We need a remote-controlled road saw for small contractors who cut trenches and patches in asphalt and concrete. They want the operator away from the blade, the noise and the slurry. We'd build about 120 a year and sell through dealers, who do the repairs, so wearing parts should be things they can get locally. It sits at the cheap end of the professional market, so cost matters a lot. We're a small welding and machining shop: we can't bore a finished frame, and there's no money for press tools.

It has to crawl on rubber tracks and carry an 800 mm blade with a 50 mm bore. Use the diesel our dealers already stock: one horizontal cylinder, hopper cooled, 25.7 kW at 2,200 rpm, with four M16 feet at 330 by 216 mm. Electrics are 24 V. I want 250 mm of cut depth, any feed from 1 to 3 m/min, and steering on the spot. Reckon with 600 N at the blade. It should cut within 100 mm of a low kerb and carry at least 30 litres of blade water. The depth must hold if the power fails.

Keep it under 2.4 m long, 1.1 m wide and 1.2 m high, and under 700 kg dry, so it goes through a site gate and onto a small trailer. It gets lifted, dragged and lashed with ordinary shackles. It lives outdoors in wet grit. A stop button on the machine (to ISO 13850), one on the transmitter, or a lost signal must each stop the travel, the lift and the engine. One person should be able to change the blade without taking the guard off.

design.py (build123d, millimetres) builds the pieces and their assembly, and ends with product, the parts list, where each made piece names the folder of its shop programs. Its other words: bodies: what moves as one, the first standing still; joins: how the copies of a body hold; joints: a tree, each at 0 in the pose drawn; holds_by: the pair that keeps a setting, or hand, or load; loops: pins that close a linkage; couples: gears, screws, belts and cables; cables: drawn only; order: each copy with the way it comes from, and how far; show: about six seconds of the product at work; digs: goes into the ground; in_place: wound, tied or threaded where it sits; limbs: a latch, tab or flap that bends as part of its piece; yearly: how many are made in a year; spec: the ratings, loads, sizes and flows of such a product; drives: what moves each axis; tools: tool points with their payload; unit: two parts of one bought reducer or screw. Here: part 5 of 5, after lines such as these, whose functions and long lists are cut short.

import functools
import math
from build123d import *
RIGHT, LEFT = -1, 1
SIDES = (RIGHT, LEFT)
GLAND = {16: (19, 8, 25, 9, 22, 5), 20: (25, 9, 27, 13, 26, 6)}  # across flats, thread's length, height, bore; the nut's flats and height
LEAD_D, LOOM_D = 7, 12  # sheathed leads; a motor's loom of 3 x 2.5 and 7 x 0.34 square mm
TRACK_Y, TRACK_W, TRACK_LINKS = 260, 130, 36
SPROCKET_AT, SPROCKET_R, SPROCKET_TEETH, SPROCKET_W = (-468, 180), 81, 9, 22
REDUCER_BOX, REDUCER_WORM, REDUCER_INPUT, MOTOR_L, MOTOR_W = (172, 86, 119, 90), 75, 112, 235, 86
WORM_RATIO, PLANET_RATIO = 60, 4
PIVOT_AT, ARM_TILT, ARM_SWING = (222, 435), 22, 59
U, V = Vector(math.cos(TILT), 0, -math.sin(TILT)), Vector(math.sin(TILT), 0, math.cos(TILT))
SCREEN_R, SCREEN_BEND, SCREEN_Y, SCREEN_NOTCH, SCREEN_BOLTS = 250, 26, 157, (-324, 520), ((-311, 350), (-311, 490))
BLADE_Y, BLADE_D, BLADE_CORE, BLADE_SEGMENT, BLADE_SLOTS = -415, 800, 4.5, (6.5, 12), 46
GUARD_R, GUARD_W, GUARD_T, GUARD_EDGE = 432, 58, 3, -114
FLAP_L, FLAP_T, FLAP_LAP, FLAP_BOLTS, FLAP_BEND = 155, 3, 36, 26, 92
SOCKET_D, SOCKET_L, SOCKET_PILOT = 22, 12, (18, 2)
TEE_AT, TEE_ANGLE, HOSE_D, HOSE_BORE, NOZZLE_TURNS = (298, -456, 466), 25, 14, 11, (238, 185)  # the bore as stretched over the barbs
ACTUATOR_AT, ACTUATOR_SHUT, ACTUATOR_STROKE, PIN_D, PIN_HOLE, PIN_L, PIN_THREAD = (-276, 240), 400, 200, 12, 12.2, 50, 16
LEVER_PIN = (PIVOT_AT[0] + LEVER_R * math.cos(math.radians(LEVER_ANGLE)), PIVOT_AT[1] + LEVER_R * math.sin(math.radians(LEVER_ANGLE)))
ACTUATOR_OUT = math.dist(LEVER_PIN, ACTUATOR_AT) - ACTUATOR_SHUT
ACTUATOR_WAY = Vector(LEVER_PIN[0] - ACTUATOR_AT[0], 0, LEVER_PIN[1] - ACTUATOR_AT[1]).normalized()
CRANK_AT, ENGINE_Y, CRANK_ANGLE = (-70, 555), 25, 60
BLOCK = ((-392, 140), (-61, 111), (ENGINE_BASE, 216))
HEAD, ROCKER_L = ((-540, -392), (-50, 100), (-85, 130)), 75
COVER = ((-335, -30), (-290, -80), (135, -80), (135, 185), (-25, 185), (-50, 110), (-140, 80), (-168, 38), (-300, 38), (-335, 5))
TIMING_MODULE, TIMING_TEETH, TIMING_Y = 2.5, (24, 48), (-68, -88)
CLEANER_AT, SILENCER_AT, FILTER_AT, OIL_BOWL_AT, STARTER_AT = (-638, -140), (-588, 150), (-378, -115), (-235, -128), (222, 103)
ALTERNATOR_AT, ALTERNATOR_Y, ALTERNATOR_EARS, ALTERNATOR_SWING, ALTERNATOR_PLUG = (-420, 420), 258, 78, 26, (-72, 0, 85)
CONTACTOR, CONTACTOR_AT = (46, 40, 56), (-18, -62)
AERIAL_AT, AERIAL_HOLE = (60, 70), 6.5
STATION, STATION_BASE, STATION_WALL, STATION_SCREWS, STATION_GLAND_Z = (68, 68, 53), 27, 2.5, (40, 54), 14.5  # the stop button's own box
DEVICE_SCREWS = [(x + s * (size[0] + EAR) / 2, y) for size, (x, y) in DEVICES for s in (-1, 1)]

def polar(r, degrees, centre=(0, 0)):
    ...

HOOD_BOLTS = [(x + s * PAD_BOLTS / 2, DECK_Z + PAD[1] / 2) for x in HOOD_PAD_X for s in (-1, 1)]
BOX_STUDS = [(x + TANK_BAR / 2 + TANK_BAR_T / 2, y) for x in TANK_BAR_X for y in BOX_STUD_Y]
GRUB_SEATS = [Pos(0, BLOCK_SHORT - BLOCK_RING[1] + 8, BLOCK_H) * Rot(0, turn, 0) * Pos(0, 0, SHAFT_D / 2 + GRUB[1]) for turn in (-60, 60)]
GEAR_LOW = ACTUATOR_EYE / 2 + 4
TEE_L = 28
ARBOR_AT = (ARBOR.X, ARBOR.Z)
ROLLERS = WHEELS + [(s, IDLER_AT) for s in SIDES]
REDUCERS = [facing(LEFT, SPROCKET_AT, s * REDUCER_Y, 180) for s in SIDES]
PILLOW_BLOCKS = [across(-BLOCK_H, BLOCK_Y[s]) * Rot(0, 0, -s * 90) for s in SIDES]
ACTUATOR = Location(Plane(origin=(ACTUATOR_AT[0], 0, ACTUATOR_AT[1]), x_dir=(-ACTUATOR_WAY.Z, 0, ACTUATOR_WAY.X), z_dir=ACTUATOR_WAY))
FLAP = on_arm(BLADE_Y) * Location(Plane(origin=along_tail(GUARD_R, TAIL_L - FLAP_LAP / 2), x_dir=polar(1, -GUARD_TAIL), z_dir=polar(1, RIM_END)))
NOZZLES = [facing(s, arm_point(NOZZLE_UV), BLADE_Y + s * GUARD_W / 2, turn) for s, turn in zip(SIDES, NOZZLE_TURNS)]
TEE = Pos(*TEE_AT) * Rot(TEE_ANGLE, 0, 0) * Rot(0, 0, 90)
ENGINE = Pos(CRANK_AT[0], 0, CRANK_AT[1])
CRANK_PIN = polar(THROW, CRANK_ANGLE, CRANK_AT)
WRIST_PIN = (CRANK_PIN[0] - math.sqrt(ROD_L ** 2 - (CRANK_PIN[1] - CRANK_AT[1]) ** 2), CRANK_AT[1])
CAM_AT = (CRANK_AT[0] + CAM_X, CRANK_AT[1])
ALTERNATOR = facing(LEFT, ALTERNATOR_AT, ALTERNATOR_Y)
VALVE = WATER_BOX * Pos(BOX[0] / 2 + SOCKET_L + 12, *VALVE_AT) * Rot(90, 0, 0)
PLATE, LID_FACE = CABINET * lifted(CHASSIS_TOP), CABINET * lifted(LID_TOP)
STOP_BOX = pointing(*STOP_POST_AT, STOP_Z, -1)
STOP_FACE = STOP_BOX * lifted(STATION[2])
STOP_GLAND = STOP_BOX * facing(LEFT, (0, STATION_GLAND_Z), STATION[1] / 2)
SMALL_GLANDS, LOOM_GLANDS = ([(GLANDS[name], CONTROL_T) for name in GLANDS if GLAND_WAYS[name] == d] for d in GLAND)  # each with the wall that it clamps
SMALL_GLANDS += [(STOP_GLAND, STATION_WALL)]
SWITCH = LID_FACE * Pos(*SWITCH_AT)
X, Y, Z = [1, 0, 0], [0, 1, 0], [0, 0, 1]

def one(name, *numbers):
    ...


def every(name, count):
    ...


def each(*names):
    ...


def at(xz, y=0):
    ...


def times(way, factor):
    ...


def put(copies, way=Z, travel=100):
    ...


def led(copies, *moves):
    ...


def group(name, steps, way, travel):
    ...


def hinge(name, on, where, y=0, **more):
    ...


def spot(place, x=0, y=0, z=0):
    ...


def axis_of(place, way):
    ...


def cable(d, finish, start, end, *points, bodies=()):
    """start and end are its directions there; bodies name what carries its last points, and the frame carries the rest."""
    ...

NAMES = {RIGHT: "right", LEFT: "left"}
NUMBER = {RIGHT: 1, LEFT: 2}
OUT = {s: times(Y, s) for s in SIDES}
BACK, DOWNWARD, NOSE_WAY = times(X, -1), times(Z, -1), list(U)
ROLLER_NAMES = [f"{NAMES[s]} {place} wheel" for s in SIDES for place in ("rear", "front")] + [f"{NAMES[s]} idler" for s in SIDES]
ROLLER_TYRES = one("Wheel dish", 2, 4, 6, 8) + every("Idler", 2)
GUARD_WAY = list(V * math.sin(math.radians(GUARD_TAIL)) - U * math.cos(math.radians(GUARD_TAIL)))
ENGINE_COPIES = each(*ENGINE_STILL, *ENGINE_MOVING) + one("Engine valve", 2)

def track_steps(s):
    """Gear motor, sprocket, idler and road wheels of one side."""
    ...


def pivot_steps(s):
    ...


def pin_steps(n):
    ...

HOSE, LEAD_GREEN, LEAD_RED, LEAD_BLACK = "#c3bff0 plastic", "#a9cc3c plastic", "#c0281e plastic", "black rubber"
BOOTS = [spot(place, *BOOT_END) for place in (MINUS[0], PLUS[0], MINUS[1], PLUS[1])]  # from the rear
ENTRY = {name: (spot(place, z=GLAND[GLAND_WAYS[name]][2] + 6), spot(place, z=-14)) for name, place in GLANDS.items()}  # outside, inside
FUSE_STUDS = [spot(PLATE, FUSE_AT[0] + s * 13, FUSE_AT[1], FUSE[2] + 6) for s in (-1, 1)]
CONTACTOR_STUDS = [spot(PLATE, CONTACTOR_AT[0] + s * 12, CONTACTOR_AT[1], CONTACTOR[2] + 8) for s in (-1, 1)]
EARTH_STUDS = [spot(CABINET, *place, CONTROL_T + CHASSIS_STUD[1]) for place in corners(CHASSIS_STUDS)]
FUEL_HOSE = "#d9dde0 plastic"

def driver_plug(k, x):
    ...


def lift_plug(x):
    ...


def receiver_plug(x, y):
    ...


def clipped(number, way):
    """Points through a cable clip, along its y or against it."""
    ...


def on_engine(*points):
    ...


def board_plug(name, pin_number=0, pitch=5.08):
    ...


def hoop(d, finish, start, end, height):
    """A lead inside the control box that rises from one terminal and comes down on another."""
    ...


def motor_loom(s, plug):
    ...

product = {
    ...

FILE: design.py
    "joints": [
        *[hinge(f"{NAMES[s]} sprocket", "frame", SPROCKET_AT, s * TRACK_Y) for s in SIDES],
        *[{"name": f"{NAMES[s]} {name}", "type": "hinge", "on": "frame", "moves": f"{NAMES[s]} {name}", "at": list(spot(place, 0, REDUCER_WORM)), "axis": X}
          for s, place in zip(SIDES, REDUCERS) for name in ("worm", "rotor")],
        *[hinge(name, "frame", where, s * TRACK_Y) for name, (s, where) in zip(ROLLER_NAMES, ROLLERS)],
        hinge("arm", "frame", PIVOT_AT, range=[0, ARM_SWING]),  # between the actuator's end switches: 279 mm deep, with the arbor's pulley 22 mm over the road
        hinge("actuator", "frame", ACTUATOR_AT),
        {"name": "actuator rod", "type": "slide", "on": "actuator", "moves": "actuator rod", "at": at(ACTUATOR_AT), "axis": list(ACTUATOR_WAY), "range": [-ACTUATOR_OUT, ACTUATOR_STROKE - ACTUATOR_OUT]},
        hinge("crank", "frame", CRANK_AT, ENGINE_Y), hinge("connecting rod", "crank", CRANK_PIN, ENGINE_Y), hinge("cam", "frame", CAM_AT, TIMING_Y[0]),
        {"name": "piston", "type": "slide", "on": "frame", "moves": "piston", "at": at(WRIST_PIN, ENGINE_Y), "axis": X},
        hinge("alternator", "frame", ALTERNATOR_AT, ALTERNATOR_Y), hinge("countershaft", "frame", PIVOT_AT), hinge("arbor", "arm", ARBOR_AT),
        {"name": "water valve", "type": "hinge", "on": "frame", "moves": "water valve", "at": list(spot(VALVE)), "axis": Y, "range": [0, 90], "holds_by": ["Valve handle-1", "Valve body-1"]},
        {"name": "stop button", "type": "slide", "on": "frame", "moves": "stop button", "at": list(spot(STOP_FACE)), "axis": X, "range": [0, 5], "holds_by": ["Stop head-1", "Stop body-1"]},
        {"name": "main switch", "type": "hinge", "on": "frame", "moves": "main switch", "at": list(spot(SWITCH)), "axis": Z, "range": [0, 90], "holds_by": ["Switch key-1", "Switch head-1"]},
    ],
    "loops": [{"between": ["actuator rod", "arm"], "at": at(LEVER_PIN), "axis": Y}, {"between": ["connecting rod", "piston"], "at": at(WRIST_PIN, ENGINE_Y), "axis": Y}],
    "couples": [
        *[{"follows": f"{NAMES[s]} worm", "drive": f"{NAMES[s]} sprocket", "ratio": WORM_RATIO, "between": [f"Worm-{n}", f"Worm wheel-{n}"], "unit": True} for s, n in NUMBER.items()],
        *[{"follows": f"{NAMES[s]} rotor", "drive": f"{NAMES[s]} worm", "ratio": PLANET_RATIO, "between": [f"Motor rotor-{n}", f"Worm-{n}"], "unit": True} for s, n in NUMBER.items()],
        *[{"follows": name, "drive": f"{NAMES[s]} sprocket", "between": [tyre, f"Sprocket-{NUMBER[s]}"], "belt": f"Track-{NUMBER[s]}"} for name, tyre, (s, _) in zip(ROLLER_NAMES, ROLLER_TYRES, ROLLERS)],
        {"follows": "cam", "drive": "crank", "ratio": -TIMING_TEETH[0] / TIMING_TEETH[1], "between": ["Cam gear-1", "Crank gear-1"]},
        {"follows": "alternator", "drive": "crank", "between": ["Alternator rotor-1", "Engine pulley-1"], "belt": "Alternator belt-1"},
        {"follows": "countershaft", "drive": "crank", "between": ["Large pulley-1", "Engine pulley-1"], "belt": "Engine belt-1"},
        {"follows": "arbor", "drive": "countershaft", "between": ["Large pulley-2", "Small pulley-1"], "belt": "Arbor belt-1"},
    ],
    "drives": [
        *[{"joint": f"{NAMES[s]} sprocket", "by": [f"Track motor-{n}", f"Motor rotor-{n}"], "rated": 220, "peak": 300, "speed": 37.5, "brake": True} for s, n in NUMBER.items()],
        {"joint": "arm", "by": ["Actuator housing-1", "Actuator rod-1"], "rated": 1600, "peak": 1600, "speed": 1.5, "brake": True},  # 10 kN on the lever; no brake, but a screw that locks itself
        {"joint": "crank", "by": ["Engine block-1", "Crankshaft-1"], "rated": 112, "peak": 125, "speed": 13200, "brake": False},
    ],
    "tools": [{"on": "Blade-1", "at": at(polar(BLADE_D / 2, -60, ARBOR_AT), BLADE_Y), "payload_kg": 0}],
    "digs": ["Blade-1"],
    "limbs": [{"name": "flap", "of": "Splash flap-1", "box": [[FLAP_LAP / 2 + FLAP_T, -GUARD_W, -1], [FLAP_L, GUARD_W, FLAP_T + 1]],  # a plunge folds it forward, and travel drags it back
               "at": list(spot(FLAP, FLAP_LAP / 2 + FLAP_T, 0, FLAP_T / 2)), "axis": OUT[RIGHT], "range": [-FLAP_BEND, FLAP_BEND]}],
    # Rails. 24 V: two 12 V 60 Ah batteries in series, charged by the 28 V 35 A alternator; the starter takes 250 A straight from them.
    #   24 V fused: through the 80 A fuse on the battery's post and the 60 A main fuse to contactor and key switch; the return is the chassis plate,
    #   whose welded studs also earth the frame, and with it the alternator.
    #   24 V drives, 52 A: from the contactor to both motor drivers and the lift driver. 24 V control, 3 A: through the key switch to the board's J1 and its 5 A fuse.
    #   5 V, 0.1 A: the board's converter, for its controller.
    # Track motors, with Hall sensors and brakes, limited to 21 A: one driver each, through a 12 mm loom; commands come from the board's J5.
    # Lift actuator, 7.5 A, with its own end switches: the lift driver, limited to 10 A, commanded from J2. The stick sets its speed, down to a tenth for plunging.
    # The starter's own relay, 1 A: K1; fuel solenoid, energised to run, 0.8 A: K2; both from J3, each with a freewheel diode. Oil pressure switch: an input on J3.
    # Stop chain, on J4: the stop button's two contacts and the receiver's stop relay, in series, feed the coils of the contactor and of both relays.
    #   The button, the transmitter's own stop or a lost signal so cuts tracks, lift and fuel, whatever the controller does. Receiver: J6, with its aerial on the lid.
    # The first entry is the long water hose, which is clipped on its barbs like the short ones; it follows the arm, so it stands here
    "cables": [
        cable(HOSE_D, HOSE, X, axis_of(TEE, X), spot(VALVE, 28), spot(VALVE, 60), (-378, -418, 385), (-288, -425, 361), (-206, -435, 318), (-131, -445, 255), (-42, -460, 183), (62, -475, 177),
              (169, -490, 272), (255, -512, 392), spot(TEE, -TEE_L - 12), spot(TEE, -9), bodies=["arm"] * 2),
        cable(8, LEAD_GREEN, Y, Y, BOOTS[3], (45, -176, 580), (75, -158, 690), (120, -120, 738), (142, -40, 724), spot(ENGINE, STARTER_AT[0] - 10, 20, STARTER_AT[1] + 60)),
        cable(8, LEAD_GREEN, Y, OUT[RIGHT], BOOTS[1], ((BOOTS[1][0] + BOOTS[2][0]) / 2, -172, 548), BOOTS[2]),
        cable(8, LEAD_BLACK, Y, Y, BOOTS[0], (-400, -165, 543), (-420, -118, 528), (-433, -98, 488), (-435, BLOCK[1][0], 470)),
        cable(LEAD_D, LEAD_GREEN, Y, DOWNWARD, BOOTS[3], (5, -172, 545), (-100, -158, 536), (-250, -156, 534), (-400, -180, 562), (-490, -176, 545), (-600, -100, 450), (-770, -5, 412),
              *ENTRY["plus"], (-824, 158, 388), FUSE_STUDS[0]),
        cable(LEAD_D, LEAD_BLACK, Y, DOWNWARD, BOOTS[0], (-425, -172, 540), (-490, -150, 510), (-600, -70, 425), (-790, -20, 394), (-842, 40, 400), *ENTRY["minus"], (-853, 160, 385), (-861, 150, 358), EARTH_STUDS[0]),
        cable(LEAD_D, LEAD_RED, BACK, DOWNWARD, spot(ALTERNATOR, *ALTERNATOR_PLUG), (-520, 335, 402), (-527, 300, 345), *clipped(4, 1), (-524, 110, 340), (-532, 55, 385), (-562, 50, 402),
              *ENTRY["alternator"], (-595, 178, 425), (-700, 185, 436), (-788, 165, 405), FUSE_STUDS[1]),
        motor_loom(RIGHT, driver_plug(1, -14)), motor_loom(LEFT, driver_plug(0, -24)),
        cable(LEAD_D, LEAD_BLACK, Z, list(ACTUATOR_WAY), lift_plug(20), (-717, 178, 397), *ENTRY["lift"][::-1], (-714, 28, 380), (-712, 0, 325), (-712, 0, 290), (-680, 0, 262), (-630, 0, 288),
              *clipped(6, -1), *clipped(7, -1), (-375, 0, 255), (-335, 0, 196), spot(ACTUATOR, -54, 0, -20), spot(ACTUATOR, -54, 0, GEAR_LOW - 11), bodies=["actuator"] * 2),
        cable(LEAD_D, LEAD_BLACK, Z, Y, board_plug("engine"), (-770, 238, 402), (-715, 215, 432), (-630, 180, 428), *ENTRY["starter"][::-1], (-600, 30, 395), (-545, -20, 355),
              *clipped(1, -1), *clipped(2, -1), *clipped(3, -1), (98, -42, 350), (110, -52, 430), (108, -58, 600), (112, -52, 690), (128, -15, 728), spot(ENGINE, STARTER_AT[0] - 18, 20, STARTER_AT[1] + 72)),
        cable(LEAD_D, LEAD_RED, Z, Z, board_plug("stop", 0.5), (-757, 222, 398), (-778, 180, 408), *ENTRY["stop"][::-1], (-795, 58, 392), (-850, 35, 362), *clipped(5, 1),
              (-870, -82, 335), (-888, -100, 385), (-887, -130, 440), *clipped(8, -1), spot(STOP_GLAND, z=GLAND[16][2] + 10), spot(STOP_BOX, 0, 19, STATION_GLAND_Z)),
        cable(5, LEAD_GREEN, Z, X, board_plug("engine", 3), (-758, 215, 392), *ENTRY["fuel"][::-1], (-728, 30, 415), (-620, -50, 455), (-530, -96, 530), spot(ENGINE, COVER[0][0] - 75, -98, -12)),
        cable(3, LEAD_GREEN, OUT[RIGHT], Z, spot(ENGINE, COVER[0][0] - 60, -113, -12), (-440, -148, 562), (-320, -146, 574), (-240, -150, 590), (-212, -128, 635), spot(ENGINE, -140, -118, 112)),
        hoop(5, LEAD_RED, FUSE_STUDS[1], CONTACTOR_STUDS[0], 98), cable(3, LEAD_RED, Z, Z, FUSE_STUDS[1], (-812, 195, 385), (-830, 245, 385), spot(SWITCH, 0, -15, -45)),
        cable(3, LEAD_RED, Z, Z, board_plug("supply"), (-805, 258, 376), (-828, 286, 386), spot(SWITCH, 0, 15, -45)),
        hoop(3, LEAD_BLACK, EARTH_STUDS[1], board_plug("supply", 1), 58),
        *[hoop(5, LEAD_RED, CONTACTOR_STUDS[1], driver_plug(k, -36), 100) for k in (0, 1)], hoop(4, LEAD_RED, CONTACTOR_STUDS[1], lift_plug(8), 90),
        *[hoop(5, LEAD_BLACK, EARTH_STUDS[3 - k], driver_plug(k, 36), 78) for k in (0, 1)], hoop(4, LEAD_BLACK, EARTH_STUDS[1], lift_plug(-20), 76),
        *[hoop(3, LEAD_BLACK, board_plug("drivers", 1 + 3 * k, 2.5), driver_plug(k, 12), 74 + 10 * k) for k in (0, 1)], hoop(3, LEAD_BLACK, board_plug("lift", 1, 2.5), lift_plug(-6), 72),
        hoop(3, LEAD_BLACK, board_plug("stop", 4.5), spot(PLATE, CONTACTOR_AT[0], CONTACTOR_AT[1] + 13, CONTACTOR[2]), 84),
        hoop(3, LEAD_RED, board_plug("stop", 2.5), receiver_plug(20, 0), 66), hoop(3, LEAD_BLACK, board_plug("receiver", 1, 2.5), receiver_plug(20, 18), 62),
        cable(2, LEAD_BLACK, Z, Z, receiver_plug(0, 18), (-790, 235, 420), (-675, 285, 424), spot(LID_FACE, *AERIAL_AT, -10)),
        # The engine's own fuel lines: from the tank's cock to the filter, on to the pump, and from there to the injector
        cable(11, FUEL_HOSE, DOWNWARD, DOWNWARD, *on_engine((-107, -100, 216), (-135, -106, 207), (-205, -112, 196), (-270, -112, 168), (-335, -113, 176), (*FILTER_AT, 148))),
        cable(7, FUEL_HOSE, BACK, Z, *on_engine((FILTER_AT[0] - 9, FILTER_AT[1], 136), (-418, -125, 118), (-422, -135, 30), (-395, -120, -42), (-352, -98, -52), (-350, -98, -30))),
        cable(5, "steel", OUT[RIGHT], Y, *on_engine((-352, -116, -12), (-385, -156, 10), (-398, -160, 100), (-444, -112, 160), (-505, -60, 182), (HEAD[0][0] + 30, ENGINE_Y - 13, HEAD[2][1] + 46))),
    ],
    "order": [  # tracks and belts are endless, and are worked over their slackened wheels
        put(["Side plate-1"]), put(every("Cross tube", 2), Y, 100), put(["Side plate-2"], Y, 100), put(["Deck-1"]), put(every("Actuator lug", 2), DOWNWARD, 250),
        put(every("Upright", 2) + every("Engine rail", 2) + every("Tank bar", 2) + each("Alternator bracket", "Stop post"), Z, 220),
        put(every("Jack lug", 2) + every("Tank beam", 2) + each("Battery tray", "Wing beam") + one("Guard pad", 3, 4), Z, 220),
        *group("control box", [put(["Control box-1"]), put(every("Chassis stud", 4), Z, 140), put(["Control end-1"], BACK, 30), put(["Control end-2"], X, 30)], Z, 220),
        *[put(one(name, n), OUT[s], 160) for name in ("Idler stay", "Idler channel") for s, n in NUMBER.items()],
        *[put(one(name, *numbers), way, 40) for name in ("Cable clip", "Clip screw") for numbers, way in ((range(1, 6), Z), ((6, 7), DOWNWARD), ((8,), BACK))],
        put(["Stop base-1"], BACK, 40), put(every("Stop screw", 4), BACK, 40), put(one("Gland", len(SMALL_GLANDS)), DOWNWARD, 30),
        led(one("Gland nut", len(SMALL_GLANDS)), times(Z, 12), times(BACK, 40)), put(each("Stop lid", "Stop body", "Stop head", "Stop contacts"), BACK, 60),
        put(every("Gland", len(SMALL_GLANDS) - 1) + every("Loom gland", 2), OUT[RIGHT], 40), put(every("Gland nut", len(SMALL_GLANDS) - 1) + every("Loom gland nut", 2), Y, 20),

        *group("chassis", [put(["Chassis plate-1"]), put(every("Motor driver", 2) + each("Lift driver", "Contactor", "Receiver", "Main fuse") + every("Standoff", 4)),
                           put(every("Device screw", len(DEVICE_SCREWS))), put(["Relay board-1"]), put(every("Board screw", 4)), put(every("Lid post", 4), Z, 140)], Z, 140),
        put(every("Chassis nut", 4), Z, 140),
        *group("lid", [put(["Control lid-1"]), put(["Lid gasket-1"], DOWNWARD, 40),
                       put(each("Switch head", "Switch key"), Z, 40), put(["Switch nut-1"], DOWNWARD, 40), put(["Switch contacts-1"], DOWNWARD, 40),
                       put(["Aerial-1"], Z, 30), put(["Aerial nut-1"], DOWNWARD, 40)], Z, 70),
        put(every("Lid washer", 4), Z, 50), put(every("Lid screw", 4), Z, 50),
        put(["Grommet-1"]), put(each("Actuator housing", "Actuator motor", "Actuator rod"), list(ACTUATOR_WAY), 700), *pin_steps(1),
        *track_steps(RIGHT), *track_steps(LEFT),
        {"group": "water box", "steps": [
            put(["Box floor-1"]), put(every("Box stud", len(BOX_STUDS)), DOWNWARD, 30), put(["Outer box wall-1"]), put(["Strainer ledge-2"], BACK, 40), put(["Inner box wall-1"], Z, 480),
            put(["Strainer ledge-1"]), put(["Box band-1"], OUT[RIGHT], 30), put(["Water socket-3"], X, 30), put(each("Valve body", "Valve handle"), X, 40), put(["Hose tail-1"], X, 40), put(["Strainer-1"])]},
        put(["@water box"]),
        put(every("Box washer", len(BOX_STUDS)), DOWNWARD, 20), put(every("Box nut", len(BOX_STUDS)), DOWNWARD, 20),
        put(each("Alternator", "Alternator rotor"), Y, 200), put(every("Alternator bolt", 2), OUT[RIGHT], 40),
        put(ENGINE_COPIES, Z, 600),
        put(["Nut bar-1"], OUT[RIGHT], 400), led(["Nut bar-2"], times(Z, 20), times(X, 600)), put(every("Engine bolt", 4), DOWNWARD, 320),
        put(every("Jack nut", 2), X, 340), put(every("Jack screw", 2), X, 380),
        *group("arm", [put(["Arm tube-1"]), *[put(one("Lever", n), OUT[s], 320) for s, n in NUMBER.items()],  # the cheeks, bored with their bosses, are welded in on a mandrel
                       *[step for s, n in NUMBER.items() for step in group(f"{NAMES[s]} cheek", [put(one("Cheek", n)), put(one("Pivot boss", n), OUT[s], 80)], OUT[s], 80)],
                       put(["Guard lug-1"], OUT[RIGHT], 40),
                       put(["Nose plate-1"], NOSE_WAY), put(every("Guard pad", 2), list(V), 200), put(one("Jack lug", 3, 4), NOSE_WAY, 50),
                       *[put(one("Pivot bush", n), OUT[s], 140) for s, n in NUMBER.items()], put(every("Grease nipple", 2), Z, 60)], X, 400),
        *pivot_steps(RIGHT), *pivot_steps(LEFT), *pin_steps(2),
        put(["Distance tube-1"], Y, 620), put(["Countershaft-1"], Y, 800), *[put(one("Pivot bearing", n) + one("Pivot bearing ring", n), OUT[s], 240) for s, n in NUMBER.items()],
        put(every("Pulley key", 2), X, 40), put(["Large pulley-1"], Y, 220), put(["Small pulley-1"], Y, 120), put(["Flinger-1"], OUT[RIGHT]), put(["V-ring-1"], OUT[RIGHT]),
        *[put(one(name, n), OUT[s], 60) for name in ("End plate", "End bolt") for s, n in NUMBER.items()],
        *group("arbor", [put(["Arbor-1"]), *[put(one("Pillow block", n) + one("Pillow block ring", n), OUT[s], 200) for s, n in NUMBER.items()],
                         *[put(one("Grub screw", k), axis_of(place, Z), 30) for k, place in enumerate([block * seat for block in PILLOW_BLOCKS for seat in GRUB_SEATS], 1)],
                         put(["Inner flange-1"], OUT[RIGHT], 120), put(["Cross pin-1"], X, 150), put(["Drive pin-1"], OUT[RIGHT], 60),
                         put(["Pulley key-3"], X, 40), put(["Large pulley-2"], Y, 120), put(["End plate-3"], Y, 30), put(["End bolt-3"], Y, 60)], NOSE_WAY, 200),
        put(every("Block bolt", 4), NOSE_WAY, 200), put(every("Block washer", 4), list(-U), 30), put(every("Block nut", 4), list(-U), 30),
        put(every("Arbor jack nut", 2), NOSE_WAY, 40), put(every("Arbor jack screw", 2), list(-V), 110),
        put(["Engine pulley-1"], Y, 240), put(every("Pulley screw", 4), Y, 240),
        *[{"put": belts, "in_place": "wound"} for belts in (each("Alternator belt"), every("Engine belt", 4), every("Arbor belt", 4))],  # from the inside outward
        *group("hood", [put(["Hood plate-1"]), put(["Hood rim-1"], OUT[RIGHT], 40), put(["Screen plate-1"], BACK, 120), put(["Screen rim-1"], OUT[RIGHT], 40)], Z, 700),
        put(every("Hood bolt", len(HOOD_BOLTS)) + every("Screen bolt", len(SCREEN_BOLTS)), Y, 140),
        *[led(one("Battery", n), times(Z, 28), (0, -300, 0)) for n in (1, 2)], put(every("Tie rod", 2), Z, 240), put(["Battery bar-1"], Z, 40), put(every("Tie nut", 2), Z, 40),
        put(each("Plus terminal", "Fused terminal") + every("Minus terminal", 2), Z, 40),
        {"group": "guard", "steps": [
            put(["Guard rim-1"]), *[put(one(name, n), OUT[s], 60) for name in ("Guard plate", "Water socket") for s, n in NUMBER.items()], put(["Guard rib-1"], OUT[RIGHT], 40),
            put(each("Guard stay", "Guard strut", "Guard fin"), Y, 60), *[put(one("Hose elbow", n), OUT[s], 40) for s, n in NUMBER.items()],
            *[put(copies, axis_of(FLAP, Z), 40) for copies in (["Splash flap-1"], every("Flap washer", 2), every("Flap bolt", 2))], put(every("Flap nut", 2), axis_of(FLAP, DOWNWARD), 30)]},
        led(["@guard"], times(GUARD_WAY, 460), times(OUT[RIGHT], 500)),
        put(every("Guard bolt", 4), list(-U), 50), put(one("Guard bolt", 5), NOSE_WAY, 60),
        led(["Blade-1"], times(OUT[RIGHT], 16), times(GUARD_WAY, -900)), *[put([copy], OUT[RIGHT]) for copy in each("Blade stud", "Outer flange", "Blade nut")],
        *group("hoses", [put(["Hose tee-1"]), put(["Outer hose-1"], X, 40), put(["Inner hose-1"], axis_of(TEE, X), 40)], BACK, 40),
        {"put": every("Hose clip", 4), "in_place": "wound"},
    ],
    "show": [
        {"move": {"right sprocket": 60, "left sprocket": -60, "crank": 360}, "seconds": 1},
        {"move": {"arm": 18, "crank": 630}, "seconds": 0.5, "steady": True},
        {"move": {"arm": 36, "flap": 57, "crank": 900}, "seconds": 0.5, "steady": True},
        {"move": {"arm": ARM_SWING, "flap": FLAP_BEND, "crank": 1440}, "seconds": 1, "steady": True},
        {"move": {"right sprocket": 240, "left sprocket": 120, "crank": 2520}, "seconds": 2, "steady": True},
        {"move": {"arm": 36, "flap": 57, "crank": 2790}, "seconds": 0.5, "steady": True},
        {"move": {"arm": 18, "flap": 0, "crank": 3060}, "seconds": 0.5, "steady": True},
        {"move": {"arm": 0, "crank": 3240}, "seconds": 0.5},
    ],
    "spec": {
        "grams": 625000, "volts": 24,
        "flows": [{"of": "water", "bar": 0.04, "in": list(spot(VALVE, -26)), "out": list(spot(VALVE, 44)), "open": {"water valve": 0}, "shut": {"water valve": 90}, "bore": 7},
                  *[{"of": "water", "bar": 0.04, "in": list(spot(TEE, 4 - TEE_L)), "out": list(spot(nozzle, z=SOCKET_L - 8)), "bore": 7} for nozzle in NOZZLES]],
        "loads": [{"on": "Blade-1", "newtons": 600, "way": BACK, "at": at(polar(BLADE_D / 2, -60, ARBOR_AT), BLADE_Y)}, {"joint": "arbor", "newton_metres": 205}],
    },
}
